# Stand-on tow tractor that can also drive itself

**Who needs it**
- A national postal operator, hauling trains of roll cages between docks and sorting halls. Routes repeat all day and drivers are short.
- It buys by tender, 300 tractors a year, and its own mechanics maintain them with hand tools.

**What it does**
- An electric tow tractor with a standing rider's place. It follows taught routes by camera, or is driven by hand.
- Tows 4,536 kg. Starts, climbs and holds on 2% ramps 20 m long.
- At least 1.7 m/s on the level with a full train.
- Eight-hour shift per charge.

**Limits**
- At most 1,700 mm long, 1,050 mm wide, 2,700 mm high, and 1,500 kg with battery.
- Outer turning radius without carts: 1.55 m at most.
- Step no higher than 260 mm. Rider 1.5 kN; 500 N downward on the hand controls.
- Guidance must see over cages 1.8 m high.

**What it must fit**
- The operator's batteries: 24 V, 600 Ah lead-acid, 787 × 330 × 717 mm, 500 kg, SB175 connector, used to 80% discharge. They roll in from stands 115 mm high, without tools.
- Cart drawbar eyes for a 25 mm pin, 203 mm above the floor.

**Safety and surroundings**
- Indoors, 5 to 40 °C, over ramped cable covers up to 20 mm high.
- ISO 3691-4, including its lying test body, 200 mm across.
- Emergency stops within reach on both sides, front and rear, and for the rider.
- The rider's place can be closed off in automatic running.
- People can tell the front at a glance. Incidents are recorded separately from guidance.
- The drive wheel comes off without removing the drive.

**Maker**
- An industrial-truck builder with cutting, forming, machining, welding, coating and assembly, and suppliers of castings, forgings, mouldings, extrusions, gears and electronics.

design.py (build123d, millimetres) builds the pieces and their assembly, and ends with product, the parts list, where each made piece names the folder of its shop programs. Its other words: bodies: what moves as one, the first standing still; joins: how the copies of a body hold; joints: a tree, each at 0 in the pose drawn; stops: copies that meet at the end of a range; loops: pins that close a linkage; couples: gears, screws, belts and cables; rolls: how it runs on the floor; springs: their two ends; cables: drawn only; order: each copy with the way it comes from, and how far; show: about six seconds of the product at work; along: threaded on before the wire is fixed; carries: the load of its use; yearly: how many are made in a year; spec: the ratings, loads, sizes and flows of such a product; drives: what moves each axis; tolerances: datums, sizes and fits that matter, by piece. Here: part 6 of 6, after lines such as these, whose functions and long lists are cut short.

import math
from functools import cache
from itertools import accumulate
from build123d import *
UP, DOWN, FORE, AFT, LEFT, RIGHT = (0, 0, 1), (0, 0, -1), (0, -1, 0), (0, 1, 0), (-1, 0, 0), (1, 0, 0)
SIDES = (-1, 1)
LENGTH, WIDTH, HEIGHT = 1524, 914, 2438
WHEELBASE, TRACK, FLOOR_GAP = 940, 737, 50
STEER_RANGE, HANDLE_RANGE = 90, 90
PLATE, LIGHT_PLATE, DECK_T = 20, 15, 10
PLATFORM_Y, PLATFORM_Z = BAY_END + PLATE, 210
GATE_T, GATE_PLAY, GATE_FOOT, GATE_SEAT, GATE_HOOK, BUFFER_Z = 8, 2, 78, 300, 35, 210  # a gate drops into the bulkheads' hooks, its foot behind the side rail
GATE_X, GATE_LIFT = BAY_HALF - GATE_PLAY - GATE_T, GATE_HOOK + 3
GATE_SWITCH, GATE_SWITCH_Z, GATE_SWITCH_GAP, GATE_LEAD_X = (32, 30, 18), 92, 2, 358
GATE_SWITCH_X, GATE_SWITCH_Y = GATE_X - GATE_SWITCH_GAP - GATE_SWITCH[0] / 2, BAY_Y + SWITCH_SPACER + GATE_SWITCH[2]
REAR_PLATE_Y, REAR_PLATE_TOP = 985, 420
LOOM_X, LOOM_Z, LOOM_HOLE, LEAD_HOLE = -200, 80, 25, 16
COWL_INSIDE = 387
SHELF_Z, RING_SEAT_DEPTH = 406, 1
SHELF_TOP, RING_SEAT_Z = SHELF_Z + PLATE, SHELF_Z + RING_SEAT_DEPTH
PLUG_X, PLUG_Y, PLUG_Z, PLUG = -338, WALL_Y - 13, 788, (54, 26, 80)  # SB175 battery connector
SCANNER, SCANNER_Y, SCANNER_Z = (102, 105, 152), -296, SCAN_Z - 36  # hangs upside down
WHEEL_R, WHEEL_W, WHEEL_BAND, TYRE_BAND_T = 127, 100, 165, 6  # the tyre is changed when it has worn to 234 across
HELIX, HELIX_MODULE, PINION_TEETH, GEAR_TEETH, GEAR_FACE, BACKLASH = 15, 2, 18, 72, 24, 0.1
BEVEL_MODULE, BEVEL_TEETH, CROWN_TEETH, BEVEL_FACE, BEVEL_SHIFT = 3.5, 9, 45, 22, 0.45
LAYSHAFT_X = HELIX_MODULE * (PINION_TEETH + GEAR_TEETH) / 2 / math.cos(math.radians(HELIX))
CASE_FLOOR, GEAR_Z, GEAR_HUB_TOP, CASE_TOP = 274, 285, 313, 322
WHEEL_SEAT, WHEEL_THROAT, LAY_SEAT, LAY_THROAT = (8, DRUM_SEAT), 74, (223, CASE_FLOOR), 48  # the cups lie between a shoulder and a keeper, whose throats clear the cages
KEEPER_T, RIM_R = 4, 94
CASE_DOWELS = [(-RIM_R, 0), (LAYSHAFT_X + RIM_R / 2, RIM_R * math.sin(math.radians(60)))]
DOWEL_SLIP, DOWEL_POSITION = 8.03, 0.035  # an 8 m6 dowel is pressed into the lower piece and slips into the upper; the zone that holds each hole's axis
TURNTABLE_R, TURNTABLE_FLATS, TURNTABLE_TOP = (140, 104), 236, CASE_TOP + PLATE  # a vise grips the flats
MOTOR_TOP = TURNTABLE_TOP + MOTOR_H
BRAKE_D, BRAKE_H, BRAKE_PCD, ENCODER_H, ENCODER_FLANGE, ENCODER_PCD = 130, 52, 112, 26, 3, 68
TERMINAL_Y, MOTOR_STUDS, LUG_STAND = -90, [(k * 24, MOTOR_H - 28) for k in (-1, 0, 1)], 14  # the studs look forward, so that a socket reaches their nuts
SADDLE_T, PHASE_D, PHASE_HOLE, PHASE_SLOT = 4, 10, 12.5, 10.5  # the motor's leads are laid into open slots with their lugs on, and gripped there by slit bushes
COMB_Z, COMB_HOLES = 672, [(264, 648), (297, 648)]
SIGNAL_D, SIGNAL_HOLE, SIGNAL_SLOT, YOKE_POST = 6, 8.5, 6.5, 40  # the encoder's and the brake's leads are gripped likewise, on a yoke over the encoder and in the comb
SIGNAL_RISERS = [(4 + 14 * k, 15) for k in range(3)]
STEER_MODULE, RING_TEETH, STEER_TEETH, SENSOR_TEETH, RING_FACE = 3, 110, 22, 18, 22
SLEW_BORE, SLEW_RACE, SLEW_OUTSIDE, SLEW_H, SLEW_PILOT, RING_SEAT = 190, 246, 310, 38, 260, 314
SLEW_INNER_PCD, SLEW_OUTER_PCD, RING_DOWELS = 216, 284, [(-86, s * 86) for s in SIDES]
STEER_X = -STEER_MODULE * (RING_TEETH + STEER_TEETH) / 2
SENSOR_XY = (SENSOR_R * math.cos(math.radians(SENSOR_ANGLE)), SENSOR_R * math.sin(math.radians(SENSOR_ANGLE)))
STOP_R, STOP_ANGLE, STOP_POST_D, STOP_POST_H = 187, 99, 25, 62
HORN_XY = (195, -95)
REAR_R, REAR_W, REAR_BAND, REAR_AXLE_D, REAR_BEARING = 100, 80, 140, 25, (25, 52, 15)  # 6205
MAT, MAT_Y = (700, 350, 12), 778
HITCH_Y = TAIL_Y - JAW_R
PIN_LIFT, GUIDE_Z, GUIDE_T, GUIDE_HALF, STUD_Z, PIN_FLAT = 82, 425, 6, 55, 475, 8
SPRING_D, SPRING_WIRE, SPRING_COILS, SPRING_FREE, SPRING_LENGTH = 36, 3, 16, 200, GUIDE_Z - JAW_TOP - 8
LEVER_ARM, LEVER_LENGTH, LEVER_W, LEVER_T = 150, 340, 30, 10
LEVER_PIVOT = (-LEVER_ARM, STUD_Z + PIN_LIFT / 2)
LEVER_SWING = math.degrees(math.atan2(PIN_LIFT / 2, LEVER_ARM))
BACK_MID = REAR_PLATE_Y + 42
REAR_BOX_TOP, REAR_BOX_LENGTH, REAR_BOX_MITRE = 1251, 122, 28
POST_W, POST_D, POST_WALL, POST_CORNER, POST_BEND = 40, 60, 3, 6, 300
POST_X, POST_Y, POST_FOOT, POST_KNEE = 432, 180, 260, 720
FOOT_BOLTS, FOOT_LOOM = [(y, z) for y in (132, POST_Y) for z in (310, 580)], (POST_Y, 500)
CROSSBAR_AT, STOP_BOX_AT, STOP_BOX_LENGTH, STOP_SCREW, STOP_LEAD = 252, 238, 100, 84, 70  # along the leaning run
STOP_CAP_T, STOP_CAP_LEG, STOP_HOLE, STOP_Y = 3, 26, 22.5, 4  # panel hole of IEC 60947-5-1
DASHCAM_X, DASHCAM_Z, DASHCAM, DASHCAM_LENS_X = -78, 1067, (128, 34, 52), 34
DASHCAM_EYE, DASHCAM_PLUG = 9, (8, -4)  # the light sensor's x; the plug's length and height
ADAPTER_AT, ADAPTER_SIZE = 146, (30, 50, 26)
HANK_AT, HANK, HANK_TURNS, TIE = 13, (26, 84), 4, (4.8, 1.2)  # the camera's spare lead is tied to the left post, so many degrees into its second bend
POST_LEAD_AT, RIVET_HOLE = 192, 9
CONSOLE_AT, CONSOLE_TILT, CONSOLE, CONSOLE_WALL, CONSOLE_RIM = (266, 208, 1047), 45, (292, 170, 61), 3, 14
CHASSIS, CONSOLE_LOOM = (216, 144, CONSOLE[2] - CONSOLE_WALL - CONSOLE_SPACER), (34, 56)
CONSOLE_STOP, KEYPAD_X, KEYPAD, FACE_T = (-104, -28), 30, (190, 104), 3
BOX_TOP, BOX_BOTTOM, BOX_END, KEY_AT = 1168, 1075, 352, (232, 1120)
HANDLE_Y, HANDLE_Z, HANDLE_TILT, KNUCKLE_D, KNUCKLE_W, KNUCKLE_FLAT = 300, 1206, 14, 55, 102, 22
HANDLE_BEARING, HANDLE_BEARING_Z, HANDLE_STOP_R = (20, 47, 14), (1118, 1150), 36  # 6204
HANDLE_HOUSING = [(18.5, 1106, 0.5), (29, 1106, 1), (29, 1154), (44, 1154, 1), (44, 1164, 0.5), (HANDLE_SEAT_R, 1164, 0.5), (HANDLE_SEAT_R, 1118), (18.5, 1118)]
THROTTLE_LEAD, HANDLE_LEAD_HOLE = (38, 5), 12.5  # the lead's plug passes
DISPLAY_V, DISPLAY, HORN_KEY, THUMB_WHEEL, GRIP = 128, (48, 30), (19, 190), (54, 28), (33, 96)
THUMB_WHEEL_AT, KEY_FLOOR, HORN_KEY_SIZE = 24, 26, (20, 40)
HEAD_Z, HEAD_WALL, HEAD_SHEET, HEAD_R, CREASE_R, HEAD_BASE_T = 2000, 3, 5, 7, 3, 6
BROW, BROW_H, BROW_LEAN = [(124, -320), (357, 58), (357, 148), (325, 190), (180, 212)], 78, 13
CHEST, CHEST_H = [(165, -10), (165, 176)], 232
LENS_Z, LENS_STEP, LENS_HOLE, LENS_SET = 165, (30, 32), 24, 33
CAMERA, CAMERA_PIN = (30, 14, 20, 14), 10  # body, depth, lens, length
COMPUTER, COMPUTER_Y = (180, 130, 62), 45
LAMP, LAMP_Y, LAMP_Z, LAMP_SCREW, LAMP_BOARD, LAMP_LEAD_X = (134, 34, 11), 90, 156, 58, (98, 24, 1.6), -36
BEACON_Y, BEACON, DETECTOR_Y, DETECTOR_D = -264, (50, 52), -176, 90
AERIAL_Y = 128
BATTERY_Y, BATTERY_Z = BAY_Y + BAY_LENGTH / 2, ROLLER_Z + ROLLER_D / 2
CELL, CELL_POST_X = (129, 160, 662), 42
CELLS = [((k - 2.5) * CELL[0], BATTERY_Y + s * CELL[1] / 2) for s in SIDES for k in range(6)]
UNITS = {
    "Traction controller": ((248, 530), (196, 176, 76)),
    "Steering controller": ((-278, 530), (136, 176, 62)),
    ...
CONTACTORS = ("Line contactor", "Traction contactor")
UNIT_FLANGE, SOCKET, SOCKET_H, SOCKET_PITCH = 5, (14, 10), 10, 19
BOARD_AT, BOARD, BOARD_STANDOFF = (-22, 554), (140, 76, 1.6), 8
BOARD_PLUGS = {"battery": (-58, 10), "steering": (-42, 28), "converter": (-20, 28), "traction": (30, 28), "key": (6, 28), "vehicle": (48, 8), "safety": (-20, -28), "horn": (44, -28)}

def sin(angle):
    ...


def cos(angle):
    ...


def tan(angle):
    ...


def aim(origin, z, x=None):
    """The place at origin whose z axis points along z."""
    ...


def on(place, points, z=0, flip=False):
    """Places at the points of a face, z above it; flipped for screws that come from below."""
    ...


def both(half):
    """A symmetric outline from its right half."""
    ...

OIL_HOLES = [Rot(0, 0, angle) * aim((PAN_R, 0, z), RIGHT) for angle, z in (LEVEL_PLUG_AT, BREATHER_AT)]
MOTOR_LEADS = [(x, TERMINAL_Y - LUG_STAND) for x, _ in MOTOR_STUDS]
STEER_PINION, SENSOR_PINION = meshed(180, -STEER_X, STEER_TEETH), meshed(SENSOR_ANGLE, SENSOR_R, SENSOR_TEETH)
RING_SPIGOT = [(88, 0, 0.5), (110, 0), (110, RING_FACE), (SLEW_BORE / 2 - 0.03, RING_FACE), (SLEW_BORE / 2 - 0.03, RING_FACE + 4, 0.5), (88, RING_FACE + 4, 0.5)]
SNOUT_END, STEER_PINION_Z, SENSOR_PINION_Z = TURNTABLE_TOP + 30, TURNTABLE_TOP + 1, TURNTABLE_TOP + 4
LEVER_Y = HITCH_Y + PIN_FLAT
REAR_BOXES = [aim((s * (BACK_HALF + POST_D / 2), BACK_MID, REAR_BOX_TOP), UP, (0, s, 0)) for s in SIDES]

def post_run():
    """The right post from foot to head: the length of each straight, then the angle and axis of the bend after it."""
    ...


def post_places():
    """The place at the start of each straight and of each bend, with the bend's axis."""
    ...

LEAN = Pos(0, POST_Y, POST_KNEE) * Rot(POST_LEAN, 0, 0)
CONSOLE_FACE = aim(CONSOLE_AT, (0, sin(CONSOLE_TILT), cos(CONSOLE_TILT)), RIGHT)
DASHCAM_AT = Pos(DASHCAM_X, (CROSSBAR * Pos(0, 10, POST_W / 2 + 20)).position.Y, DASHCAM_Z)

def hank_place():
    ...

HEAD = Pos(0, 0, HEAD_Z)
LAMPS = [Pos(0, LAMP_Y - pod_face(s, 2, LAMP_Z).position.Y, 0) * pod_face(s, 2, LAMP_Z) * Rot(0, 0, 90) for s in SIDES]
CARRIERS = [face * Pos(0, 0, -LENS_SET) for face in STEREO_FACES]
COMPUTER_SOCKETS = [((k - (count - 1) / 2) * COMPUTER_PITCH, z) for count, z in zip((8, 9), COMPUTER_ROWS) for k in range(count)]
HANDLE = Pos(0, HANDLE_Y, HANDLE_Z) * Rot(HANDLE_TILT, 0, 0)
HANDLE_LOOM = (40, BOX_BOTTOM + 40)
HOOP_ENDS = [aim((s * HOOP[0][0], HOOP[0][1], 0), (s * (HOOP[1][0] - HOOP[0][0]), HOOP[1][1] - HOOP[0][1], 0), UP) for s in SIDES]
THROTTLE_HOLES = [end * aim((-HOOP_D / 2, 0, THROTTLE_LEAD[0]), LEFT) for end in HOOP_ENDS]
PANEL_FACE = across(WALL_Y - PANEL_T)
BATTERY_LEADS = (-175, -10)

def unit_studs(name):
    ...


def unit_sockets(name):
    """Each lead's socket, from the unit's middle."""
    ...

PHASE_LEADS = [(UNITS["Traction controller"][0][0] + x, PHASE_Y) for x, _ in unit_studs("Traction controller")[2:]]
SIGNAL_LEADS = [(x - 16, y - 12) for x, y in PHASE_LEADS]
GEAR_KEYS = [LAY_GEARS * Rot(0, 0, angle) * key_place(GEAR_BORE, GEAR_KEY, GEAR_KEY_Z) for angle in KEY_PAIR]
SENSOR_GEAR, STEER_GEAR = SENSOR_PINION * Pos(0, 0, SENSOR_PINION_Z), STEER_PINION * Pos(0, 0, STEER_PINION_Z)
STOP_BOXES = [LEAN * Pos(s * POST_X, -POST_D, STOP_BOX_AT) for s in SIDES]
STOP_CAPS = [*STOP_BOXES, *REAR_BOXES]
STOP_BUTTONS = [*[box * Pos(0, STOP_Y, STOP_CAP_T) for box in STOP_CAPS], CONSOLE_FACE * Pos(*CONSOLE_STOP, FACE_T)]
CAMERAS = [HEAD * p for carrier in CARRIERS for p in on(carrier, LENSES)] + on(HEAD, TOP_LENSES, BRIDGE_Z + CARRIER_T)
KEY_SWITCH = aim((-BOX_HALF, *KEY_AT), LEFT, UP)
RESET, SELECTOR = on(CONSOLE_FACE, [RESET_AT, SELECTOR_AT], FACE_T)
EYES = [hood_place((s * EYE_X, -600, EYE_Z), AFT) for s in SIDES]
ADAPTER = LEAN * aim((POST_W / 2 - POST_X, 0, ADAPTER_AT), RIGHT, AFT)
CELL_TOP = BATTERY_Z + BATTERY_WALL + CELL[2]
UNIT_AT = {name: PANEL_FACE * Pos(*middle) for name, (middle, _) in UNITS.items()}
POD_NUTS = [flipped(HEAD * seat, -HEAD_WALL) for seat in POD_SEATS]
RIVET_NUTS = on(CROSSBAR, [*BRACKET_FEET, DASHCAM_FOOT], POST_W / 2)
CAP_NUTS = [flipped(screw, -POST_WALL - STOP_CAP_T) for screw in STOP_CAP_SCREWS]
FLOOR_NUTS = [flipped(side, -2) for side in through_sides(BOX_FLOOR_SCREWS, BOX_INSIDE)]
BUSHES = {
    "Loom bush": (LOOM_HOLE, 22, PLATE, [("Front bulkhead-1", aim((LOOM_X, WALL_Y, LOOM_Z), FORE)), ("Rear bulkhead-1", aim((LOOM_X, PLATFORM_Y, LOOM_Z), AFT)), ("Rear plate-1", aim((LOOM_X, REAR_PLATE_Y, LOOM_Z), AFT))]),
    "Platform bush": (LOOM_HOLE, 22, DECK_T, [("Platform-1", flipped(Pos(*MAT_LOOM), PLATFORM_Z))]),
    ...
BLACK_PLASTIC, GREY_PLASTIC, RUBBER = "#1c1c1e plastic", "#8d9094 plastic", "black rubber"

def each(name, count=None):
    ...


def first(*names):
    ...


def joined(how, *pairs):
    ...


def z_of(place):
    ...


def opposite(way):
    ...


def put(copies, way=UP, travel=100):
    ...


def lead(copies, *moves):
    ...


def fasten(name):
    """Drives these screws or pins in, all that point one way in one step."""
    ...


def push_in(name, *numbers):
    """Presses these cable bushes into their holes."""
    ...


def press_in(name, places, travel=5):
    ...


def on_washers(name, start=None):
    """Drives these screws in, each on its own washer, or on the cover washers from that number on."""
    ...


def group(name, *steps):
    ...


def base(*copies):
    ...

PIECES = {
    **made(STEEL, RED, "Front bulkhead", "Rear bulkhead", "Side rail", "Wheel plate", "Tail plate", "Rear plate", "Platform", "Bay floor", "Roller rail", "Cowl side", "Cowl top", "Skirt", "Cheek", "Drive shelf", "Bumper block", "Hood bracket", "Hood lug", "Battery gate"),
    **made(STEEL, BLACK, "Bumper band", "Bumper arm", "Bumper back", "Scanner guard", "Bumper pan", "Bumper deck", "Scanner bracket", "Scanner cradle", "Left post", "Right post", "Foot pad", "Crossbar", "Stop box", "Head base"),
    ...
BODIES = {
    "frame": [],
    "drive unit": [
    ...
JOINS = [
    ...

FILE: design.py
    *joined("press", *[(f"{name}-{k}", plate) for name, (*_, seats) in BUSHES.items() for k, (plate, _) in enumerate(seats, 1)], ("Post plug-1", "Left post-1"), ("Post plug-2", "Right post-1")),
    *joined("clamp", *[(part, "Handle hoop-1") for part in each("Thumb wheel", 2)]),
    *joined("tie", ("Cable tie-1", "Left post-1")),
    *joined("glue", ("Hood pad-1", "Hood bracket-1"), ("Hood pad-2", "Hood bracket-2"), ("Eye-1", "Hood-1"), ("Eye-2", "Hood-1"), ("Turret cap-1", "Turret collar-1"), ("Back pad-1", "Backrest-1")),
    *joined("glue", ("Dashcam adapter-1", "Left post-1"), ("Rating plate-1", "Head hatch-1"), ("Friction ring-1", "Steering box-1"), ("Keypad-1", "Console face-1"), ("Handle magnet-1", "Handle shaft-1")),
    *joined("glue", *[(part, "Head cover-1") for part in [*each("Lamp board", 2), *each("Pod lid", 2)]], *[(part, "Upper handle shell-1") for part in ["Display-1", *each("Horn key", 2)]]),
    *joined("glue", *zip(each("Cover magnet", 4), first("Right top cover", "Right top cover", "Left top cover", "Left top cover"))),
    *joined("magnet", ("Barrier belt-1", "Left post-1"), *[(magnet, "Cowl top-1") for magnet in each("Cover magnet", 4)]),
]


def hinge(name, parent, body, at, axis, **more):
    return {"name": name, "type": "hinge", "on": parent, "moves": body, "at": list(at), "axis": list(axis), **more}


JOINTS = [
    # The safety controller lowers the permitted speed as the wheel is turned, to 0.5 m/s beyond 45 degrees
    hinge("steering", "frame", "drive unit", (0, 0, SHELF_Z), UP, range=[-STEER_RANGE, STEER_RANGE]),
    hinge("traction", "drive unit", "drive wheel", (0, 0, WHEEL_R), RIGHT),
    hinge("layshaft", "drive unit", "layshaft", (LAYSHAFT_X, 0, CASE_FLOOR), UP),
    hinge("traction rotor", "drive unit", "traction rotor", (0, 0, TURNTABLE_TOP), UP),
    hinge("steering pinion", "frame", "steering pinion", (STEER_X, 0, SNOUT_END), UP),
    hinge("sensor pinion", "frame", "sensor pinion", (*SENSOR_XY, SNOUT_END), UP),
    hinge("left wheel", "frame", "left wheel", (-TRACK / 2, WHEELBASE, REAR_R), RIGHT),
    hinge("right wheel", "frame", "right wheel", (TRACK / 2, WHEELBASE, REAR_R), RIGHT),
    # The handle steers by wire: the controller couples it to the steering, and no piece does
    hinge("handle", "frame", "handle", (0, HANDLE_Y, HANDLE_BEARING_Z[1]), UP, range=[-HANDLE_RANGE, HANDLE_RANGE], holds_by=["Friction ring-1", "Handle shaft-1"]),
    hinge("hitch lever", "frame", "hitch lever", (LEVER_PIVOT[0], LEVER_Y, LEVER_PIVOT[1]), FORE, range=[0, round(2 * LEVER_SWING, 2)], holds_by="hand"),
    {"name": "hitch pin", "type": "slide", "on": "frame", "moves": "hitch pin", "at": [0, HITCH_Y, GUIDE_Z], "axis": list(UP), "range": [0, PIN_LIFT]},
    # A gate hangs by its ears, and is lifted out of its hooks
    *[{"name": gate, "type": "slide", "on": "frame", "moves": gate, "at": [s * GATE_X, BATTERY_Y, GATE_SEAT], "axis": list(UP), "range": [0, GATE_LIFT], "loose": True} for s, gate in zip(SIDES, ("left gate", "right gate"))],
]


def rear_wheel(k):
    """The steps that build a rear wheel and hang it in the frame."""
    out, bearings = (2 * k - 3, 0, 0), [[f"Rear bearing outer-{n}", f"Rear bearing inner-{n}"] for n in (2 * k - 1, 2 * k)]
    return [
        group(f"rear wheel {k}", base(f"Rear hub-{k}"), put([f"Rear tyre-{k}", f"Rear tyre band-{k}"], out), put(bearings[0], opposite(out), 30), put(f"Hub spacer-{k}", out, 70), put(bearings[1], out, 30),
              put(f"Axle spacer-{2 * k - 1}", opposite(out), 10), put(f"Axle spacer-{2 * k}", out, 10)),
        put(f"@rear wheel {k}", DOWN, 220), group(f"axle {k}", base(f"Rear axle-{k}"), put(f"Axle flag-{k}", out, 12)), put(f"@axle {k}", out, 160),
    ]


def roller(k):
    return [group(f"roller {k}", base(f"Battery roller-{k}"), put(f"Roller bush-{2 * k - 1}", FORE, 30), put(f"Roller bush-{2 * k}", AFT, 30), put(f"Roller axle-{k}", AFT, 350)), put(f"@roller {k}", UP, 60)]


def battery_gate(k):
    side = SIDES[k - 1]
    return [group(f"gate {k}", base(f"Battery gate-{k}"), put(f"Gate buffer-{k}", (-side, 0, 0), 12)), lead(f"@gate {k}", (0, 0, GATE_LIFT), (side * 60, 0, 0))]


def stop_button(k):
    way = z_of(STOP_CAPS[k - 1])
    return [group(f"stop {k}", base(f"Stop cap-{k}"), put(f"Cap nut-{k}", z_of(CAP_NUTS[k - 1]), 5), put(f"Stop button-{k}", way, 20), put(f"Stop contacts-{k}", opposite(way), 110)), put(f"@stop {k}", way, 110)]


def camera_pair(k):
    way = z_of(CARRIERS[k - 1])
    cameras, screws, posts = [[f"{name}-{n}" for n in (2 * k - 1, 2 * k)] for name in ("Camera", "Camera screw", "Pair standoff")]
    return [group(f"camera pair {k}", base(f"Camera carrier-{k}"), put(cameras, way, 10), put(screws, opposite(way), 12), put(posts, way, 10)), put(f"@camera pair {k}", UP, 60)]


CONSOLE_WAY, HANDLE_UP = z_of(CONSOLE_FACE), z_of(HANDLE)
HANDLE_DOWN = opposite(HANDLE_UP)

ORDER = [
    # The frame is welded, with both cheeks' tops screwed to one flat jig plate, and coated
    base("Front bulkhead-1"), put("Bay floor-1", AFT), put("Roller rail-1", AFT), put("Side rail-1", LEFT), put("Side rail-2", RIGHT), put("Rear bulkhead-1"), put("Roller rail-2", FORE),
    put(each("Wheel plate", 2), AFT), put("Rear plate-1", AFT, 150), put(each("Tail plate", 2), AFT), put("Platform-1", UP, 250),
    put(each("Cheek", 2), FORE), put(each("Cowl side", 2), FORE), put("Cowl top-1", UP, 120),
    put(each("Hood bracket", 2), DOWN, 30), put(each("Hood lug", 2), FORE, 30), put(each("Hood pad", 2), FORE, 40),
    *push_in("Loom bush", 1, 2, 3), *push_in("Platform bush", 1), *push_in("Lead bush", 8, 9), put(each("Switch spacer", 2), AFT, 20), put(each("Gate switch", 2), AFT, 20), *fasten("Gate switch screw"),
    *rear_wheel(1), *rear_wheel(2), *fasten("Axle screw"), *roller(1), *roller(2), *roller(3), *roller(4), put("Presence mat-1"), *fasten("Mat screw"),
    group("panel", base("Electrical panel-1"), put([*first(*[name for name in UNITS if name not in CONTACTORS]), *each("Contactor", 2)], FORE, 20), *fasten("Unit screw"),
          put(each("Board standoff", 4), FORE, 8), put("Interface board-1", FORE, 10), *fasten("Board screw"), put("Lead comb-1", FORE, 20), *fasten("Comb screw")),
    put("@panel", FORE, 200), *fasten("Panel screw"), put("Battery socket-1", UP, 100), *fasten("Socket screw"),
    # The drive unit is built on the bench; the two shims are picked by a trial fit, for the pinion's marked distance and then for backlash and tooth contact
    group("drive unit",
          base("Gear case-1"), put("Wheel seal-1", LEFT, 20), put(["Wheel bearing cup-1", "Wheel bearing cone-1"], RIGHT, 140), put(["Wheel cup spacer-1"], RIGHT, 120),
          put("Wheel shaft-1", LEFT, 150), put("Wheel cone spacer-1", RIGHT, 120), put(["Wheel bearing cup-2", "Wheel bearing cone-2"], RIGHT, 90), put("Wheel bearing keeper-1", RIGHT, 70), *fasten("Wheel keeper screw"),
          put("Crown shim-1", RIGHT, 65),
          group("layshaft", base("Bevel pinion-1"), put("Pinion shim-1", UP, 105), put(["Layshaft bearing cup-1", "Layshaft bearing cone-1"], UP, 100), put(["Layshaft cup spacer-1", "Layshaft cone spacer-1"], UP, 90),
                put(["Layshaft bearing cup-2", "Layshaft bearing cone-2"], UP, 70), *press_in("Gear key", GEAR_KEYS, 10)),
          put("@layshaft", UP, 150), put("Layshaft bearing keeper-1", UP, 60), *fasten("Layshaft keeper screw"), put("Helical gear-1", UP, 60), put("Gear nut-1", UP, 20),
          put("Crown wheel-1", RIGHT, 70), put("Crown nut-1", RIGHT, 20),
          group("side cover", base("Side cover-1"), put("Side cover seal-1", LEFT, 10), put("Drain plug-1", RIGHT, 12)), put("@side cover", RIGHT, 20), *fasten("Side cover screw"),
          group("wheel", base("Wheel centre-1"), put(first("Drive tyre", "Drive tyre band"), LEFT, 110)), put("@wheel", LEFT, 120), *fasten("Wheel bolt"),
          put("Case seal-1", UP, 5), *fasten("Case dowel"), put("Turntable-1", UP, 20), *fasten("Case screw"), put("Level plug-1", z_of(OIL_HOLES[0]), 14), put("Breather-1", z_of(OIL_HOLES[1]), 14),
          *fasten("Ring dowel"), *fasten("Steering stop screw"), put("Ring gear-1", UP, 30), put(["Slewing inner race-1", "Slewing outer race-1"], UP, 20), *fasten("Inner race screw"),
          group("motor", base("Traction motor-1", "Traction rotor-1"), put("Motor seal-1", DOWN, 55), put("Spigot seal-1", DOWN, 55), put("Motor key-1", RIGHT, 10),
                put("Motor pinion-1", DOWN, 30), put("Motor pinion washer-1", DOWN, 5), *fasten("Motor pinion screw")),
          {**put("@motor", UP, 140), "lead": round(math.pi * HELIX_MODULE * PINION_TEETH / sin(HELIX), 1), "at": [0, 0, 0]}, *fasten("Motor screw"),
          put("Brake key-1", RIGHT, 10), put(["Brake-1", "Brake disc-1"], UP, 70), put("Lead saddle-1", UP, 20), *fasten("Brake screw"),
          put("Motor encoder-1", UP, 20), put(each("Yoke standoff", 2), UP, 10), put("Lead yoke-1", UP, 10), *fasten("Yoke screw"), *push_in("Signal bush", 1, 2, 3)),
    # Shelf and steering go onto it there; it slides onto the cheeks from the front, slung by the shelf's lifting eyes
    group("shelf", base("Drive shelf-1"), put(each("Stop post", 2), DOWN, 70), *fasten("Stop post screw")),
    group("steering motor", base("Steering motor-1", "Steering motor shaft-1"), put("Steering key-1", z_of(STEER_PINION * aim((0, 0, 0), RIGHT)), 10), put("Steering pinion-1", DOWN, 30), put("Steering pinion washer-1", DOWN, 5), *fasten("Steering pinion screw")),
    group("angle sensor", base("Angle sensor-1", "Angle sensor shaft-1"), put("Sensor key-1", z_of(SENSOR_GEAR * aim((0, 0, 0), RIGHT)), 10), put("Sensor pinion-1", DOWN, 30), put("Sensor pinion washer-1", DOWN, 5), *fasten("Sensor pinion screw")),
    group("drive", base("@drive unit"), put("@shelf", UP, 330), *fasten("Outer race screw"), put("Centre switch-1", UP, 80), put("Switch nut-1", UP, 24), put("Horn-1", UP, 16),
          put("@steering motor", UP, 100), *fasten("Steering motor screw"), put("@angle sensor", UP, 90), *fasten("Angle sensor screw")),
    put("@drive", FORE, 450), *fasten("Shelf screw"), *push_in("Phase bush", 1, 2, 3, 4, 5, 6), *push_in("Signal bush", 4, 5, 6),
    group("skirt", base("Skirt-1"), put("Bumper block-1", LEFT), put("Bumper block-2", RIGHT)), put("@skirt", FORE, 450), *fasten("Skirt screw"), put(each("Skirt shim", 2), UP, 225), *fasten("Skirt side screw"),
    put("Gear guard-1", FORE, 30), *fasten("Gear guard screw"),
    # Column and handle
    group("column", base("Column-1"), put(each("Lock plate", 2), AFT, 50), put("Barrel-1", AFT, 70), put("Bolt tube-1", RIGHT, 155), put("Column back-1", AFT, 10), put("Column plate-1", AFT, 10), *fasten("Accessory screw")),
    put("@column", FORE, 120), *fasten("Column bolt"),
    group("steering head",
          base("Steering box-1"), *push_in("Lead bush", 7), put(["Key switch-1", "Keys-1"], LEFT, 40), put("Key switch nut-1", RIGHT, 35), put("Friction ring-1", UP, 5),
          group("housing", base("Handle housing-1"), put(["Handle bearing outer-1", "Handle bearing inner-1"], UP, 50), put(["Handle outer spacer-1", "Handle inner spacer-1"], UP, 40), put(["Handle bearing outer-2", "Handle bearing inner-2"], UP, 15)),
          put("@housing", DOWN, 100), *fasten("Housing screw"),
          group("handle", base("Knuckle-1"), put("Handle hoop-1", z_of(HANDLE * aim((0, 0, 0), AFT)), 20),
                *[put(f"{name}-{k + 1}", opposite(z_of(HANDLE * end)), travel) for k, end in enumerate(HOOP_ENDS) for name, travel in (("Grip", 152), ("Thumb wheel", 54))],
                group("upper shell", base("Upper handle shell-1"), put(["Display-1", *each("Horn key", 2)], HANDLE_UP, 12)), put("@upper shell", HANDLE_UP, 40), put("Lower handle shell-1", HANDLE_DOWN, 40), *push_in("Handle bush", 1), *fasten("Hoop screw"), *fasten("Shell screw"),
                group("handle shaft", base("Handle shaft-1"), *fasten("Handle stop pin"), put("Handle magnet-1", DOWN, 5)), put("@handle shaft", DOWN, 10), *fasten("Knuckle screw")),
          put("@handle", UP, 80), put("Handle nut-1", DOWN, 24), put("Handle sensor-1", DOWN, 12), *fasten("Handle sensor screw"),
          group("box floor", base("Box floor-1"), *press_in("Floor nut", FLOOR_NUTS)), put("@box floor", DOWN, 30), *fasten("Box floor screw")),
    put("@steering head", UP, 170), put(each("Box shim", 2), FORE, 55), *fasten("Box screw"), *fasten("Box bolt"), put("Clamp knob-1", LEFT, 25),
    # The arch with its head
    group("arch",
          base("Crossbar-1"), put("Left post-1", LEFT, 20), put("Right post-1", RIGHT, 20), put("Foot pad-1", RIGHT, 20), put("Foot pad-2", LEFT, 20), put(each("Stop box", 2), FORE, 20), put("Head base-1", UP, 80),
          put(each("Post plug", 2), DOWN, 16), *push_in("Lead bush", 1, 2, 5, 6), *press_in("Rivet nut", RIVET_NUTS, 17), *stop_button(1), *stop_button(2), put("Dashcam adapter-1", RIGHT, 10),
          put("Vision computer-1", UP, 20), *fasten("Computer screw"), *camera_pair(1), *camera_pair(2), *camera_pair(3), *camera_pair(4), *fasten("Carrier screw"),
          put([*each("Brow pillar", 2), *each("Pod pillar", 2), *each("Bridge pillar", 2)], UP, 20), *fasten("Pillar screw"),
          group("top pair", base("Camera bridge-1"), put(["Camera-9", "Camera-10"], UP, 10), put(["Camera screw-9", "Camera screw-10"], DOWN, 12)), put("@top pair", UP, 20), *fasten("Bridge screw"),
          put("Detector-1", DOWN, 10), *fasten("Detector screw"),
          group("head cover", base("Head cover-1"), *[step for k, lamp in enumerate(LAMPS) for step in (put(f"Lamp board-{k + 1}", z_of(lamp), 10), put(f"Lamp lens-{k + 1}", z_of(lamp), 10))], *fasten("Lamp screw"),
                *[put([f"Lamp nut-{2 * k + 1}", f"Lamp nut-{2 * k + 2}"], opposite(z_of(lamp)), 8) for k, lamp in enumerate(LAMPS)], put("Beacon-1", UP, 10), *fasten("Beacon screw"), put("Aerial-1", UP, 16), put("Aerial nut-1", DOWN, 14),
                put(each("Pod lid", 2), UP, 10), *fasten("Pod screw"), *press_in("Pod nut", POD_NUTS, 8)),
          put("@head cover", UP, 240), *on_washers("Head cover screw", 5), *fasten("Pair screw"),
          # The cover's leads are plugged into the computer through the hatch's window, and unplugged there before it is lifted
          put("Head hatch-1", DOWN, 10), *fasten("Hatch screw"), put("Rating plate-1", DOWN, 10)),
    put("@arch", UP, 1050), put(each("Foot shim", 2), FORE, 100), *fasten("Post bolt"), *push_in("Post bush", 1, 2),
    # With the cables laid: hood, bumper and console
    group("hood", base("Hood-1"), *[put([f"Eye-{k + 1}", f"Pupil-{k + 1}"], z_of(eye), 10) for k, eye in enumerate(EYES)]), put("@hood", FORE, 400), *on_washers("Hood side screw", 3),
    group("turret", base("Turret collar-1"), put("Turret cap-1", UP, 10)), lead("@turret", (0, 0, 8), (0, -330, 0)), *on_washers("Hood top screw", 1),
    group("right cover", base("Right top cover-1"), put(["Cover magnet-1", "Cover magnet-2"], DOWN, 5)), put("@right cover", UP, 60),
    group("left cover", base("Left top cover-1"), put(["Cover magnet-3", "Cover magnet-4"], DOWN, 5)), put("@left cover", UP, 60),
    group("bumper", base("Bumper back-1"), put(each("Bumper arm", 2), FORE, 20), put("Bumper band-1", FORE, 40),
          group("scanner", base("Scanner cradle-1"), put("Safety scanner-1", FORE, 10), *fasten("Scanner screw"), put("Scanner bracket-1", LEFT, 10), put("Scanner bracket-2", RIGHT, 10), *on_washers("Scanner pitch screw")),
          put("@scanner", UP, 190), *on_washers("Scanner bracket screw")),
    put("@bumper", FORE, 400), *fasten("Bumper bolt"), put(each("Band shim", 2), UP, 150), *fasten("Band screw"),
    group("guard", base("Scanner guard-1"), put("Bumper pan-1", DOWN, 10)), put("@guard", FORE, 320), *on_washers("Guard screw"), lead("Bumper deck-1", (0, 0, 6), (0, -560, 0)), *fasten("Deck screw"),
    group("console", base("Console case-1"), put("Console chassis-1", CONSOLE_WAY, 62), put("Console mount-1", opposite(CONSOLE_WAY), 20), *fasten("Console mount screw"), *push_in("Console bush", 1),
          put(each("Console standoff", 4), CONSOLE_WAY, 10), group("bracket", base("Console bracket-1"), put(each("Console foot", 2), FORE, 20)), put("@bracket", FORE, 20), *fasten("Console screw"),
          group("console face", base("Console face-1"), put("Keypad-1", CONSOLE_WAY, 32), put("Stop button-5", CONSOLE_WAY, 20), put("Stop contacts-5", opposite(CONSOLE_WAY), 20),
                put("Reset button-1", CONSOLE_WAY, 40), put(first("Mode selector", "Mode key"), CONSOLE_WAY, 40), put(each("Console switch nut", 2), opposite(CONSOLE_WAY), 35)),
          put("@console face", CONSOLE_WAY, 55), *fasten("Console face screw")),
    put("@console", UP, 30), *on_washers("Console bracket screw"), put(first("Dashcam mount", "Dashcam", "Dashcam lens"), UP, 30), *fasten("Dashcam screw"), {"put": ["Cable tie-1"], "in_place": "tied"},
    # Backrest, hitch and battery
    group("hitch", base("Hitch back-1"), put(each("Hitch jaw", 2), AFT, 10)), put("@hitch", AFT, 50), *fasten("Hitch bolt"),
    group("backrest", base("Backrest-1"), put("Hand rail-1", LEFT, 10), put("Hand rail-2", RIGHT, 10), put(each("Hand rail foot", 2), DOWN, 10), put("Rear stop box-1", LEFT, 10), put("Rear stop box-2", RIGHT, 10),
          put("Back pad-1", FORE, 10), put("Lever post-1", AFT, 10), *fasten("Lever post screw"), *push_in("Lead bush", 3, 4), *stop_button(3), *stop_button(4)),
    put("@backrest", UP, 140), *fasten("Backrest bolt"), *fasten("Hand rail screw"), *fasten("Stop cap screw"),
    put("Hitch pin-1", UP, 110), put("Hitch spring-1", UP, 240), put("Pin guide-1", UP, 130), *fasten("Guide screw"), put("Hitch lever-1", AFT, 20), put(each("Shoulder screw", 2), AFT, 28),
    put(["Belt reel-1", "Belt roll-1"], FORE, 80), put(["Belt reel-2", "Belt roll-2"], FORE, 80), *fasten("Reel screw"),
    {"put": ["Barrier belt-1"], "in_place": "threaded"},  # it comes wound in its reel, and is drawn out to the post by hand
    group("battery", base("Battery tray-1"), put(each("Battery cell", 12), UP, 780), put([*each("Vent cap", 12), *each("Cell link", 10), "End link-1"], UP, 60), put("Battery lid-1", UP, 10)), put("@battery", RIGHT, 860),
    *battery_gate(1), *battery_gate(2), put("Battery plug-1", UP, 30),
]


def cable(d, finish, *corners, radius=0, moving=("frame", 0)):
    """A cable along these corners, its bends no tighter than 3.3 diameters; so many of its first corners lie on a moving body."""
    corners = [p.position if isinstance(p, Location) else Vector(p) for p in corners]
    legs = [b - a for a, b in zip(corners, corners[1:])]
    stations = [(0, corners[0], legs[0])]
    for k, (before, after) in enumerate(zip(legs, legs[1:]), 1):
        run = min(max(radius, 3.3 * d) * tan(before.get_angle(after) / 2), before.length * (0.95 if k == 1 else 0.5), after.length * (0.95 if k == len(legs) - 1 else 0.5))
        stations += [(k, corners[k] - before.normalized() * run, before), (k, corners[k] + after.normalized() * run, after)]
    stations.append((len(legs), corners[-1], legs[-1]))
    stations = [here for here, before in zip(stations, [None, *stations]) if not before or (here[1] - before[1]).length > 1]
    return {"d": d, "finish": finish, "through": [[moving[0] if k < moving[1] else "frame", [round(v, 1) for v in p], [round(v, 3) for v in way.normalized()]] for k, p, way in stations]}


def stud(name, k, dx=0, dz=0):
    """A point beside a unit's power stud, where the lug lies."""
    x, z = unit_studs(name)[k]
    return UNIT_AT[name] * Pos(x + dx, z + dz, UNITS[name][1][2] + LUG_STAND)


def plugged(name, lead, out):
    """The last two corners of a cable that ends in its own socket on a unit."""
    return [UNIT_AT[name] * Pos(*unit_sockets(name)[lead], UNITS[name][1][2] + SOCKET_H + z) for z in (out, 0)]


def on_board(plug, out, dz=0):
    """The last two corners of a cable that ends in its plug on the interface board."""
    x, z = BOARD_PLUGS[plug]
    return [PANEL_FACE * Pos(BOARD_AT[0] + x, BOARD_AT[1] + z + dz, BOARD_STANDOFF + BOARD[2] + height) for height in (out, 0)]


def signal(d, start, *corners):
    """A grey lead that starts in a socket."""
    return cable(d, GREY_LEAD, *start[::-1], *corners)


def over_the_axis(k, finish, foot, *corners):
    """A lead of the encoder or the brake: up through the yoke, in a slack loop to the comb."""
    riser, comb, top = SIGNAL_RISERS[k], SIGNAL_LEADS[k], LOOP_Z[1] - 18 - 8 * k
    bow = comb[0] - 45, riser[1] + 10  # at full lock 55 of slack or more are left
    return cable(SIGNAL_D, finish, (*riser, foot), (*riser, top), (*bow, top), (*comb, top), (*comb, COMB_Z - 50), *corners, radius=35, moving=("drive unit", 2))


def up_post(side, dx, dy):
    """Points inside a post, from its first bend to its head: the start, middle and end of each bend."""
    points = []
    for (_, angle, _), (_, end, axis) in zip(post_run(), post_places()):
        start = Vertex((end * Pos(dx, dy, 0)).position)
        points += [start.rotate(axis, angle * share) for share in (0, 0.5, 1)] if axis else [start]
    return [(side * x, y, z) for x, y, z in [p.center() for p in points]]


def through_foot(side, dx, dy, out=24):
    """From so far inside the hood through the cowl's side into a post."""
    return [(side * (COWL_INSIDE - out), FOOT_LOOM[0] + dy, FOOT_LOOM[1] - dx), (side * (POST_X + dx), FOOT_LOOM[0] + dy, FOOT_LOOM[1] - dx)]


def down_post(side, dx, dy, out=24):
    """From a post's leaning run down to its foot, and out under the hood."""
    return [*through_foot(side, dx, dy, out), *up_post(side, dx, dy)[:3]][::-1]


def into_post(side, dx, dy, dz=0, out=24):
    """Through the bush under the crossbar, and on down the post."""
    return [*[LEAN * Pos(side * x, dy, POST_LEAD_AT + dz) for x in (POST_X - 65, POST_X + dx)], *down_post(side, dx, dy, out)]


def out_of_console(dx, dy, depth, out):
    """From that depth under the face through the console's bush, and so far out of it."""
    return [CONSOLE_FACE * Pos(CONSOLE_LOOM[0] + dx, CONSOLE_LOOM[1] + dy, -z) for z in (depth, CONSOLE[2] + out)]


def hank():
    """The turns of the dashboard camera's spare lead, from the outermost in."""
    corners = [(-1, 1), (1, 1), (1, -1), (-1, -1)] * HANK_TURNS
    return [hank_place() * Pos(POST_W / 2 + len(corners) - k, u * HANK[0] / 2, v * HANK[1] / 2) for k, (u, v) in enumerate(corners[:-1])]


def from_stop_box(side):
    box = STOP_BOXES[SIDES.index(side)]
    return [box * Pos(0, STOP_Y, -45), box * Pos(0, STOP_Y, -STOP_LEAD), box * Pos(0, POST_D - 7, -STOP_LEAD), *down_post(side, 0, -7)]


def from_gate(side):
    """From a gate's switch through the bulkhead, and up beside the shelf."""
    y = GATE_SWITCH_Y - 6
    return [(side * (GATE_SWITCH_X - GATE_SWITCH[0] / 2), y, GATE_SWITCH_Z), *[(side * GATE_LEAD_X, *p) for p in ((y, GATE_SWITCH_Z), (GATE_RISER_Y, GATE_SWITCH_Z), (GATE_RISER_Y, LOOM_TOP))]]


def from_rear(dx, y):
    """Under the battery, and up behind the shelf's corner."""
    return [(LOOM_X + dx, y, LOOM_Z), (LOOM_X + dx, RISER_Y, LOOM_Z), (LOOM_X + dx, RISER_Y, LOOM_TOP)]


def to_display(x, y, z):
    return [HANDLE * Pos(x, DISPLAY_V + y, height) for height in (z, KEY_FLOOR)]


def down_column(x, z):
    """Over the column's back plate, and down inside it to that height."""
    return [(x, 225, BOX_BOTTOM + 9), (x, 170, BOX_BOTTOM + 9), (x, 170, z)]

def to_computer(side, k, out, *corners):
    """Corners in the head, given for its right side, and on into the kth socket of the vision computer."""
    x, z = COMPUTER_SOCKETS[k]
    front = COMPUTER_Y - COMPUTER[1] / 2 - SOCKET_H
    return [HEAD * Pos(side * p[0], *p[1:]) for p in [*corners, (x, front - out, HEAD_BASE_T + z), (x, front, HEAD_BASE_T + z)]]


def camera_lead(carrier, s, *way):
    """From a camera through its carrier to the vision computer."""
    round_the_camera = [(s * (LENS_STEP[0] - CAMERA[0] / 2), s * LENS_STEP[1], 10), (3 * s, s * LENS_STEP[1], 10), (3 * s, 3 * s, 10), (3 * s, 3 * s, -26)]
    return cable(3, RUBBER, *[HEAD * carrier * Pos(p) for p in round_the_camera], *to_computer(math.copysign(1, carrier.position.X), *way))


RED_LEAD, ORANGE_LEAD, GREY_LEAD = "red rubber", "orange rubber", "grey rubber"
LEAD_X, LEAD_Y, LEAD_Z = CELLS[0][0] - CELL_POST_X, BATTERY_Y + BATTERY_LEADS[1], CELL_TOP + 9
TRACTION, STEERING, VEHICLE, SAFETY = "Traction controller", "Steering controller", "Vehicle controller", "Safety controller"
LINE, SECOND = CONTACTORS
REAR_LOOM_Y, STOP_LEAD_Z = REAR_PLATE_Y + 22, REAR_BOX_TOP - STOP_LEAD
RISER_Y, GATE_RISER_Y, LOOM_TOP = 180, 172, SHELF_TOP + 9
SOCKET_END, ENCODER_TOP, LOOP_Z = PLUG_Z - PLUG[2] + 13, MOTOR_TOP + BRAKE_H + ENCODER_H, (685, 765)
LOOP_RISERS = [(k * 12, -16 - k * 12) for k in (-1, 0, 1)]

# Rails
#   24 V, 150 A, 250 A peak: battery - SB175 - 250 A fuse - line contactor - traction contactor - traction controller (350 A in the phases), 50 mm2
#   24 V, 50 A: line contactor - 50 A fuse - steering controller (70 A in the phases), 10 mm2
#   24 V, 15 A: main fuse - interface board, with its own fuse and the key's relay - vehicle and safety controllers, both motor controllers' logic, converter and horn.
#     With the key off, the vehicle controller holds that relay for as long as the computer takes to shut down; then nothing draws current. It also stops work at 80% discharge
#   24 V, 6 A, isolated: converter - dashboard camera, and vision computer, which gives 5 V to the ten cameras and 24 V to lamps, beacon and detector
# Stops, category 3, PL d
#   inputs of the safety controller, two channels each: five stop buttons, mode selector, presence mat, scanner, both gate switches, motor encoder and angle sensor;
#     from the last two it watches the speed, and picks the scanner's field
#   the selector's key alone sets the mode, and nothing on CAN mutes an input: in manual an empty mat stops the tractor, in automatic a loaded one; a change of mode or unlike channels stop it too
#   the reset button has its own input, and counts on its release: it is needed after power-up and after each stop but the scanner's, and starts no motion itself
#   its tested two-pole outputs, a lead each: traction contactor, line contactor, brake, and the traction controller's safe torque off; both mirror contacts are read back before each start
#   a stop takes off the torque, opens the traction contactor and applies the brake at once; the line contactor keeps the steering alive until standstill, 3 s at most
#   no coil has a freewheel diode: the brake's varistor and the contactors' suppressors quench them at about 50 V
# Loads and inputs; each cable that ends in a socket carries both poles of its supply and its signals
#   traction motor: traction controller U, V, W, 35 mm2; the encoder's other output: the same controller
#   steering motor: steering controller U, V, W, 6 mm2; its own encoder and the angle sensor's other output: the same controller; centre switch: vehicle controller
#   throttles and horn keys: the display's inputs; display and handle sensor: vehicle controller, down the column; key switch and horn: interface board
#   route terminal and vision computer: gateway, through the right post; gateway: vehicle controller
#   CAN: safety controller - vehicle controller - traction controller - steering controller
CABLES = [
    # Battery leads and the power side
    *[cable(12, finish, (LEAD_X, CELLS[k][1] - s * 10, LEAD_Z), (LEAD_X, LEAD_Y + s * 10, LEAD_Z), (BATTERY_LEADS[0], LEAD_Y + s * 10, LEAD_Z), (BATTERY_LEADS[0], LEAD_Y + s * 10, 880),
            (-235 + s * 8, 300 + s * 10, 990 + s * 12), (PLUG_X - s * 13, PLUG_Y, 990 + s * 12), (PLUG_X - s * 13, PLUG_Y, PLUG_Z + PLUG[2] - 13), radius=45) for k, s, finish in ((0, -1, RED_LEAD), (6, 1, RUBBER))],
    cable(12, RED_LEAD, (PLUG_X + 13, PLUG_Y, SOCKET_END), (PLUG_X + 13, PLUG_Y, 669), (-379, 71, 670), (-283, 102, 754), stud("Fuse block", 1, dz=17), stud("Fuse block", 1, dz=4)),
    cable(12, RED_LEAD, stud("Fuse block", 0, dz=4), stud("Fuse block", 0, dz=52), stud(LINE, 0, dz=37), stud(LINE, 0, dz=4)),
    cable(12, RED_LEAD, stud(LINE, 1, dz=-4), stud(LINE, 1, dz=-56), stud(SECOND, 1, dz=-56), stud(SECOND, 1, dz=-4)),
    cable(12, RED_LEAD, stud(SECOND, 0, dx=4), stud(SECOND, 0, dx=40), stud(TRACTION, 0, dz=80), stud(TRACTION, 0, dz=4)),
    cable(12, RUBBER, (PLUG_X - 13, PLUG_Y, SOCKET_END), (PLUG_X - 13, PLUG_Y, 670), (-360, 107, 687), (-228, 93, 691), stud(TRACTION, 1, dz=87), stud(TRACTION, 1, dz=4)),
    cable(6, RED_LEAD, stud(LINE, 1, dx=-4), stud(LINE, 1, dx=-31), (-166, 148, 618), stud("Steering fuse", 0, dx=-2, dz=6), stud("Steering fuse", 0, dz=4)),
    cable(6, RED_LEAD, stud("Steering fuse", 1, dz=-4), stud("Steering fuse", 1, dz=-17), (-204, 137, 542), stud(STEERING, 4, dz=-16), stud(STEERING, 4, dz=-4)),
    cable(6, RUBBER, stud(TRACTION, 1, dz=-4), stud(TRACTION, 1, dz=-27), (108, 109, 562), (-178, 107, 606), stud(STEERING, 3, dz=22), stud(STEERING, 3, dz=4)),
    # The motors; the drive's six leads rise near the steering axis, and swing in a loop from there
    *[cable(PHASE_D, ORANGE_LEAD, (*lug, TURNTABLE_TOP + MOTOR_STUDS[0][1] + 4), (*lug, LOOP_Z[0]), *[(*riser, z) for z in LOOP_Z], (*comb, LOOP_Z[1]), stud(TRACTION, k, dz=4), moving=("drive unit", 4))
      for k, lug, riser, comb in zip((2, 3, 4), MOTOR_LEADS, LOOP_RISERS, PHASE_LEADS)],
    over_the_axis(0, GREY_LEAD, ENCODER_TOP, (114, 97, 583), *plugged(SAFETY, "encoder", 20)),
    over_the_axis(1, GREY_LEAD, ENCODER_TOP, *plugged(TRACTION, "encoder", 30)),
    over_the_axis(2, RUBBER, MOTOR_TOP + BRAKE_H, (223, 84, 628), (23, 97, 541), *plugged(SAFETY, "brake", 18)),
    cable(5, ORANGE_LEAD, (STEER_X - 8, 56, SHELF_TOP + 206), (STEER_X - 8, 67, SHELF_TOP + 206), stud(STEERING, 0, dz=17), stud(STEERING, 0, dz=4)),
    cable(5, ORANGE_LEAD, (STEER_X, 56, SHELF_TOP + 200), (STEER_X, 66, SHELF_TOP + 200), stud(STEERING, 1, dz=17), stud(STEERING, 1, dz=4)),
    cable(5, ORANGE_LEAD, (STEER_X + 8, 56, SHELF_TOP + 194), (STEER_X + 8, 65, SHELF_TOP + 194), stud(STEERING, 2, dz=17), stud(STEERING, 2, dz=4)),
    signal(5, plugged(STEERING, "encoder", 9), (-265, 56, 584), (-241, 0, SHELF_TOP + 238), (STEER_X - 30, 0, SHELF_TOP + 238)),
    signal(5, plugged(STEERING, "angle sensor", 4), (-240, -27, 505), (SENSOR_XY[0] - 10, SENSOR_XY[1], 489), (SENSOR_XY[0] - 10, SENSOR_XY[1], SHELF_TOP + 48)),
    signal(5, plugged(SAFETY, "angle sensor", 1), (-146, 30, 488), (SENSOR_XY[0] + 10, SENSOR_XY[1], 491), (SENSOR_XY[0] + 10, SENSOR_XY[1], SHELF_TOP + 48)),
    signal(4, plugged(VEHICLE, "centre switch", 4), (STOP_R, 0, 459), (STOP_R, 0, SHELF_TOP + 22)),
    cable(4, RUBBER, (HORN_XY[0] - 40, HORN_XY[1], SHELF_TOP + 38), (146, HORN_XY[1], SHELF_TOP + 38), (66, 81, 499), *on_board("horn", 3)),
    # Control supply and links between the units
    cable(5, RED_LEAD, stud("Fuse block", 0, dz=-4), stud("Fuse block", 0, dz=-23), (-124, 123, 592), *on_board("battery", 6, 2.5)),
    cable(5, RUBBER, stud(STEERING, 3, dz=-4), stud(STEERING, 3, dz=-21), (-170, 131, 532), *on_board("battery", 10, -2.5)),
    signal(5, plugged("Converter", "board", 12), (-112, 107, 654), (-69, 113, 611), *on_board("converter", 5)),
    signal(6, plugged(VEHICLE, "board", 47), *on_board("vehicle", 9)),
    signal(5, plugged(SAFETY, "board", 13), (-51, 113, 507), *on_board("safety", 38)),
    signal(4, plugged(STEERING, "board", 17), (-190, 132, 527), *on_board("steering", 19)),
    signal(4, plugged(TRACTION, "board", 13), (157, 101, 529), *on_board("traction", 8)),
    signal(4, plugged(SAFETY, "line contactor", 13), *plugged(LINE, "safety", 14)),
    signal(4, plugged(SAFETY, "traction contactor", 13), *plugged(SECOND, "safety", 14)),
    signal(4, plugged(SAFETY, "traction", 12), (135, 101, 482), *plugged(TRACTION, "safety", 13)),
    signal(5, plugged("Gateway", "vehicle", 16), *plugged(VEHICLE, "gateway", 18)),
    signal(4, plugged(SAFETY, "vehicle", 19), *plugged(VEHICLE, "safety", 12)),
    signal(4, plugged(VEHICLE, "traction", 9), *plugged(TRACTION, "vehicle", 20)),
    signal(4, plugged(TRACTION, "steering", 15), (109, 86, 507), (-84, 100, 503), *plugged(STEERING, "traction", 12)),
    # Scanner, gates, mat and stop buttons
    cable(7, GREY_LEAD, (-SCANNER[0] / 2, SCANNER_Y - 24, 255), (-65, SCANNER_Y - 24, 255), (-115, -226, 261), (-107, -221, 315), (-84, -210, 439), (-99, -67, 453), (-114, 75, 463), *plugged(SAFETY, "scanner", 2)),
    cable(4, GREY_LEAD, *from_gate(-1), (-297, 151, 446), (-189, 116, 465), *plugged(SAFETY, "left gate", 7)),
    cable(4, GREY_LEAD, *from_gate(1), (278, 161, 440), (-68, 114, 459), *plugged(SAFETY, "right gate", 11)),
    cable(6, GREY_LEAD, (LOOM_X - 4, MAT_Y, PLATFORM_Z + DECK_T), *from_rear(-4, MAT_Y), (-187, 109, 452), *plugged(SAFETY, "mat", 17)),
    cable(5, GREY_LEAD, REAR_BOXES[1] * Pos(0, STOP_Y, -45), REAR_BOXES[1] * Pos(0, STOP_Y, -STOP_LEAD), REAR_BOXES[0] * Pos(0, STOP_Y + 4, -67), REAR_BOXES[0] * Pos(0, STOP_Y + 4, -45)),
    cable(5, GREY_LEAD, REAR_BOXES[0] * Pos(0, STOP_Y - 4, -45), REAR_BOXES[0] * Pos(0, STOP_Y - 4, -74), (LOOM_X + 4, BACK_MID, STOP_LEAD_Z - 4), (LOOM_X + 4, REAR_LOOM_Y, 1090),
          *from_rear(4, REAR_LOOM_Y), (-157, 114, 445), *plugged(SAFETY, "rear stops", 15)),
    cable(5, GREY_LEAD, *from_stop_box(-1), (-356, 136, 485), (-202, 112, 486), *plugged(SAFETY, "left stop", 13)),
    cable(5, GREY_LEAD, *from_stop_box(1), (356, 121, 488), (160, 105, 468), (14, 95, 456), *plugged(SAFETY, "right stop", 13)),
    cable(4, RUBBER, STOP_BUTTONS[4] * Pos(14, 0, -39), STOP_BUTTONS[4] * Pos(40, 0, -39), *out_of_console(-3, -3.2, 39 - FACE_T, 69), *into_post(1, 6, -3, 3.3),
          (382, 126, 478), (156, 96, 470), *plugged(SAFETY, "console stop", 15)),
    cable(4, GREY_LEAD, SELECTOR * Pos(8.5, 0, -31), *out_of_console(-0.7, 4.3, 32, 78), *into_post(1, -1.2, -2.2, -3.7, 36), (360, 124, 512), (87, 106, 548), *plugged(SAFETY, "mode", 12)),
    cable(3, GREY_LEAD, RESET * Pos(8.5, 0, -31), *out_of_console(-4.6, 1.2, 32, 67), *into_post(1, 2.4, -3, -0.2, 34), (348, 120, 492), (168, 122, 477), *plugged(SAFETY, "reset", 10)),
    # Head, console and dashboard camera
    cable(8, RUBBER, *plugged("Converter", "head", 14)[::-1], (-304, 80, 690), (-351, 132, 566), *through_foot(-1, 1, 3), *up_post(-1, 1, 3), *to_computer(-1, 7, 26, (292, 83, 19), (156, -26, 26), (111, -58, 26))),
    signal(5, plugged("Gateway", "head", 21), (358, 144, 676), (356, 182, 560), *through_foot(1, 6, 2, 32), *up_post(1, 6, 2), *to_computer(1, 7, 24, (296, 84, 14), (194, 19, 17), (109, -36, 20))),
    cable(6, RUBBER, *out_of_console(3, 0, 25, 57), *into_post(1, 0, 3), (381, 174, 551), (333, 128, 677), *plugged("Gateway", "console", 24)),
    cable(3, RUBBER, *[DASHCAM_AT * Pos(p) for p in ((-DASHCAM[0] / 2 - DASHCAM_PLUG[0], 0, DASHCAM_PLUG[1]), (-130, 0, -8), (-200, 0, -42), (-268, -30, -8))],
          *[hank_place() * Pos(x, -HANK[0] / 2, z) for x, z in ((52, 4), (38, 18))], *hank(),
          *[LEAN * Pos(40 - POST_X, 37, CROSSBAR_AT + z) for z in (28, -28)], ADAPTER * Pos(9, 50, 20), ADAPTER * Pos(9, ADAPTER_SIZE[1] / 2, 20)),
    cable(3, RUBBER, *[ADAPTER * Pos(-3, *p) for p in ((-ADAPTER_SIZE[1] / 2, 16), (-55, 16), (-55, 45))], *into_post(-1, 7, -3), (-341, 121, 577), (-271, 128, 664), *plugged("Converter", "dashcam", 8), radius=18),
    *[camera_lead(carrier, -1, 5, 8, (140, 6, 112), (42, -44, 40)) for carrier in CARRIERS[::2]],
    *[camera_lead(carrier, 1, 14, 11, (131, 4, 111), (51, -39, 54)) for carrier in CARRIERS[::2]],
    *[camera_lead(carrier, -1, 16, 15, (196, 61, 134), (154, 21, 103), (92, -33, 58)) for carrier in CARRIERS[1::2]],
    *[camera_lead(carrier, 1, 15, 14, (178, 47, 129), (101, -19, 77), (91, -27, 70)) for carrier in CARRIERS[1::2]],
    *[cable(3, RUBBER, camera * Pos(0, -CAMERA[0] / 2, 8), camera * Pos(0, -45, 8), *to_computer(s, 13, 16, (34, 1, 149))) for s, camera in zip((1, -1), CAMERAS[8:])],
    *[cable(4, RUBBER, HEAD * lamp * Pos(LAMP_LEAD_X, 0, 0), HEAD * lamp * Pos(LAMP_LEAD_X, 0, -25), *to_computer(s, 6, 17, (228, 60, 96), (170, 23, 73), (73, -39, 34))) for s, lamp in zip(SIDES, LAMPS)],
    cable(4, RUBBER, HEAD * Pos(0, BEACON_Y, BROW_H), *to_computer(1, 4, 60, (0, BEACON_Y, 45))),
    cable(4, RUBBER, HEAD * Pos(0, DETECTOR_Y, 0), *to_computer(-1, 4, 60, (0, DETECTOR_Y, 24))),
    cable(3, RUBBER, HEAD * Pos(0, AERIAL_Y, CHEST_H - 14), *to_computer(1, 12, 20, (0, AERIAL_Y, 120), (0, -50, 100))),
    # Handle and column
    *[cable(2.5, RUBBER, HANDLE * hole, *[HANDLE * end * Pos(0, 0, z) for z in (THROTTLE_LEAD[0], -20)], HANDLE * Pos(4 * s, 238, 0), *to_display(5.5 * s, -2, 0), moving=("handle", 6)) for s, end, hole in zip(SIDES, HOOP_ENDS, THROTTLE_HOLES)],
    *[cable(2, RUBBER, *on(HANDLE, [key], KEY_FLOOR), *on(HANDLE, [key], 10), *to_display(key[0] / 5, 4.5, 10), moving=("handle", 4)) for key in both([HORN_KEY])],
    cable(6, RUBBER, HANDLE * Pos(0, DISPLAY_V, KEY_FLOOR), HANDLE * Pos(0, DISPLAY_V, -60), (20, 500, 1110), (HANDLE_LOOM[0], 470, 1030), (HANDLE_LOOM[0], 400, HANDLE_LOOM[1]), (HANDLE_LOOM[0], 335, HANDLE_LOOM[1]),
          *down_column(50, 754), (93, 129, 609), *plugged(VEHICLE, "display", 19), moving=("handle", 2)),
    cable(4, GREY_LEAD, (0, HANDLE_Y - 18, HANDLE_HOUSING[0][1] - 12), (0, 262, HANDLE_HOUSING[0][1] - 12), *down_column(25, 800), (89, 141, 606), *plugged(VEHICLE, "handle sensor", 15)),
    cable(4, GREY_LEAD, KEY_SWITCH * Pos(0, 0, -34), KEY_SWITCH * Pos(0, 0, -69), *down_column(-10, 755), *on_board("key", 13)),
]


def dowelled(datums, *pairs):
    """A piece's seating face and register, and each pair of its dowel holes with their diameter and a height within them."""
    features = [{"at": [x + d / 2, y, z], "size": "H7", "position": DOWEL_POSITION} for points, d, z in pairs for x, y in points]
    return {"datums": [list(p) for p in datums], "features": features}


TOLERANCES = {
    "Gear case": dowelled([(LAYSHAFT_X / 2, RIM_R, CASE_TOP), (LAYSHAFT_X, 0, sum(LAY_SEAT) / 2)], (CASE_DOWELS, 8, CASE_TOP - 6)),
    "Turntable": dowelled([(LAYSHAFT_X, 0, 0), (0, 0, PLATE / 2)], (CASE_DOWELS, DOWEL_SLIP, PLATE / 2), (RING_DOWELS, 8, PLATE / 2)),
    "Ring gear": dowelled([(SLEW_RACE / 2, 0, 0), (RING_SPIGOT[3][0], 0, RING_FACE + 2)], (RING_DOWELS, DOWEL_SLIP, RING_FACE / 2)),
}

product = {
    "name": "Autonomous tow tractor",
    "yearly": 300,
    "pieces": PIECES,
    "bodies": BODIES,
    "joins": JOINS,
    "joints": JOINTS,
    "stops": [
        {"joint": "handle", "at": HANDLE_RANGE, "between": ["Handle stop pin-1", "Housing screw-3"]},
        {"joint": "handle", "at": -HANDLE_RANGE, "between": ["Handle stop pin-1", "Housing screw-1"]},
        {"joint": "hitch pin", "at": 0, "between": ["Hitch pin-1", "Hitch jaw-2"]},
        {"joint": "hitch pin", "at": PIN_LIFT, "between": ["Hitch pin-1", "Pin guide-1"]},
    ],
    "loops": [{"type": "slot", "between": ["hitch lever", "hitch pin"], "at": [0, LEVER_Y + LEVER_T / 2, STUD_Z], "axis": list(FORE), "along": [cos(LEVER_SWING), 0, -sin(LEVER_SWING)]}],
    "couples": [
        {"follows": "layshaft", "drive": "traction", "ratio": -CROWN_TEETH / BEVEL_TEETH, "between": ["Bevel pinion-1", "Crown wheel-1"]},
        {"follows": "traction rotor", "drive": "layshaft", "ratio": -GEAR_TEETH / PINION_TEETH, "between": ["Motor pinion-1", "Helical gear-1"]},
        {"follows": "steering pinion", "drive": "steering", "ratio": -RING_TEETH / STEER_TEETH, "between": ["Steering pinion-1", "Ring gear-1"]},
        {"follows": "sensor pinion", "drive": "steering", "ratio": -RING_TEETH / SENSOR_TEETH, "between": ["Sensor pinion-1", "Ring gear-1"]},
    ],
    "springs": [{"copy": "Hitch spring-1", "from": ["hitch pin", [0, HITCH_Y, GUIDE_Z - SPRING_LENGTH]], "to": ["frame", [0, HITCH_Y, GUIDE_Z]]}],
    "rolls": {"along": list(FORE), "wheels": [["traction", "Drive tyre-1"], ["left wheel", "Rear tyre-1"], ["right wheel", "Rear tyre-2"]], "driven_by": "traction"},
    "drives": [
        {"joint": "traction", "by": ["Traction motor-1", "Traction rotor-1"], "rated": 178, "peak": 450, "speed": 885, "brake": True},
        {"joint": "steering", "by": ["Steering motor-1", "Steering motor shaft-1"], "rated": 200, "peak": 400, "speed": 60},
    ],
    "cables": CABLES,
    "tolerances": TOLERANCES,
    "order": ORDER,
    "show": [
        {"move": {"hitch lever": round(2 * LEVER_SWING, 2)}, "seconds": 0.7},
        {"move": {"hitch lever": 0}, "seconds": 0.5},
        {"light": True, "seconds": 0.3},
        {"move": {"traction": 540}, "seconds": 2},
        {"move": {"steering": 48, "handle": 48}, "seconds": 0.8},
        {"move": {"steering": -48, "handle": -48}, "seconds": 1.6},
        {"move": {"steering": 0, "handle": 0}, "seconds": 0.8},
    ],
    "carries": [{"on": ["Presence mat-1"], "newtons": 1500}, {"on": ["Hitch pin-1"], "newtons": 3500, "way": list(AFT)}],
    "spec": {
        "size": [LENGTH, WIDTH, HEIGHT],
        "grams": 1344000,  # 844 kg, and 500 kg of battery
        "volts": 24,
        "watts": 3600,  # both motors and the controls at their ratings; a shift averages 1400
        "run_hours": 8,
        "loads": [{"on": "Handle hoop-1", "newtons": 500, "way": list(DOWN)}, {"joint": "traction", "newton_metres": 640}],  # the brake's 32 N m through 20:1,
    },
}
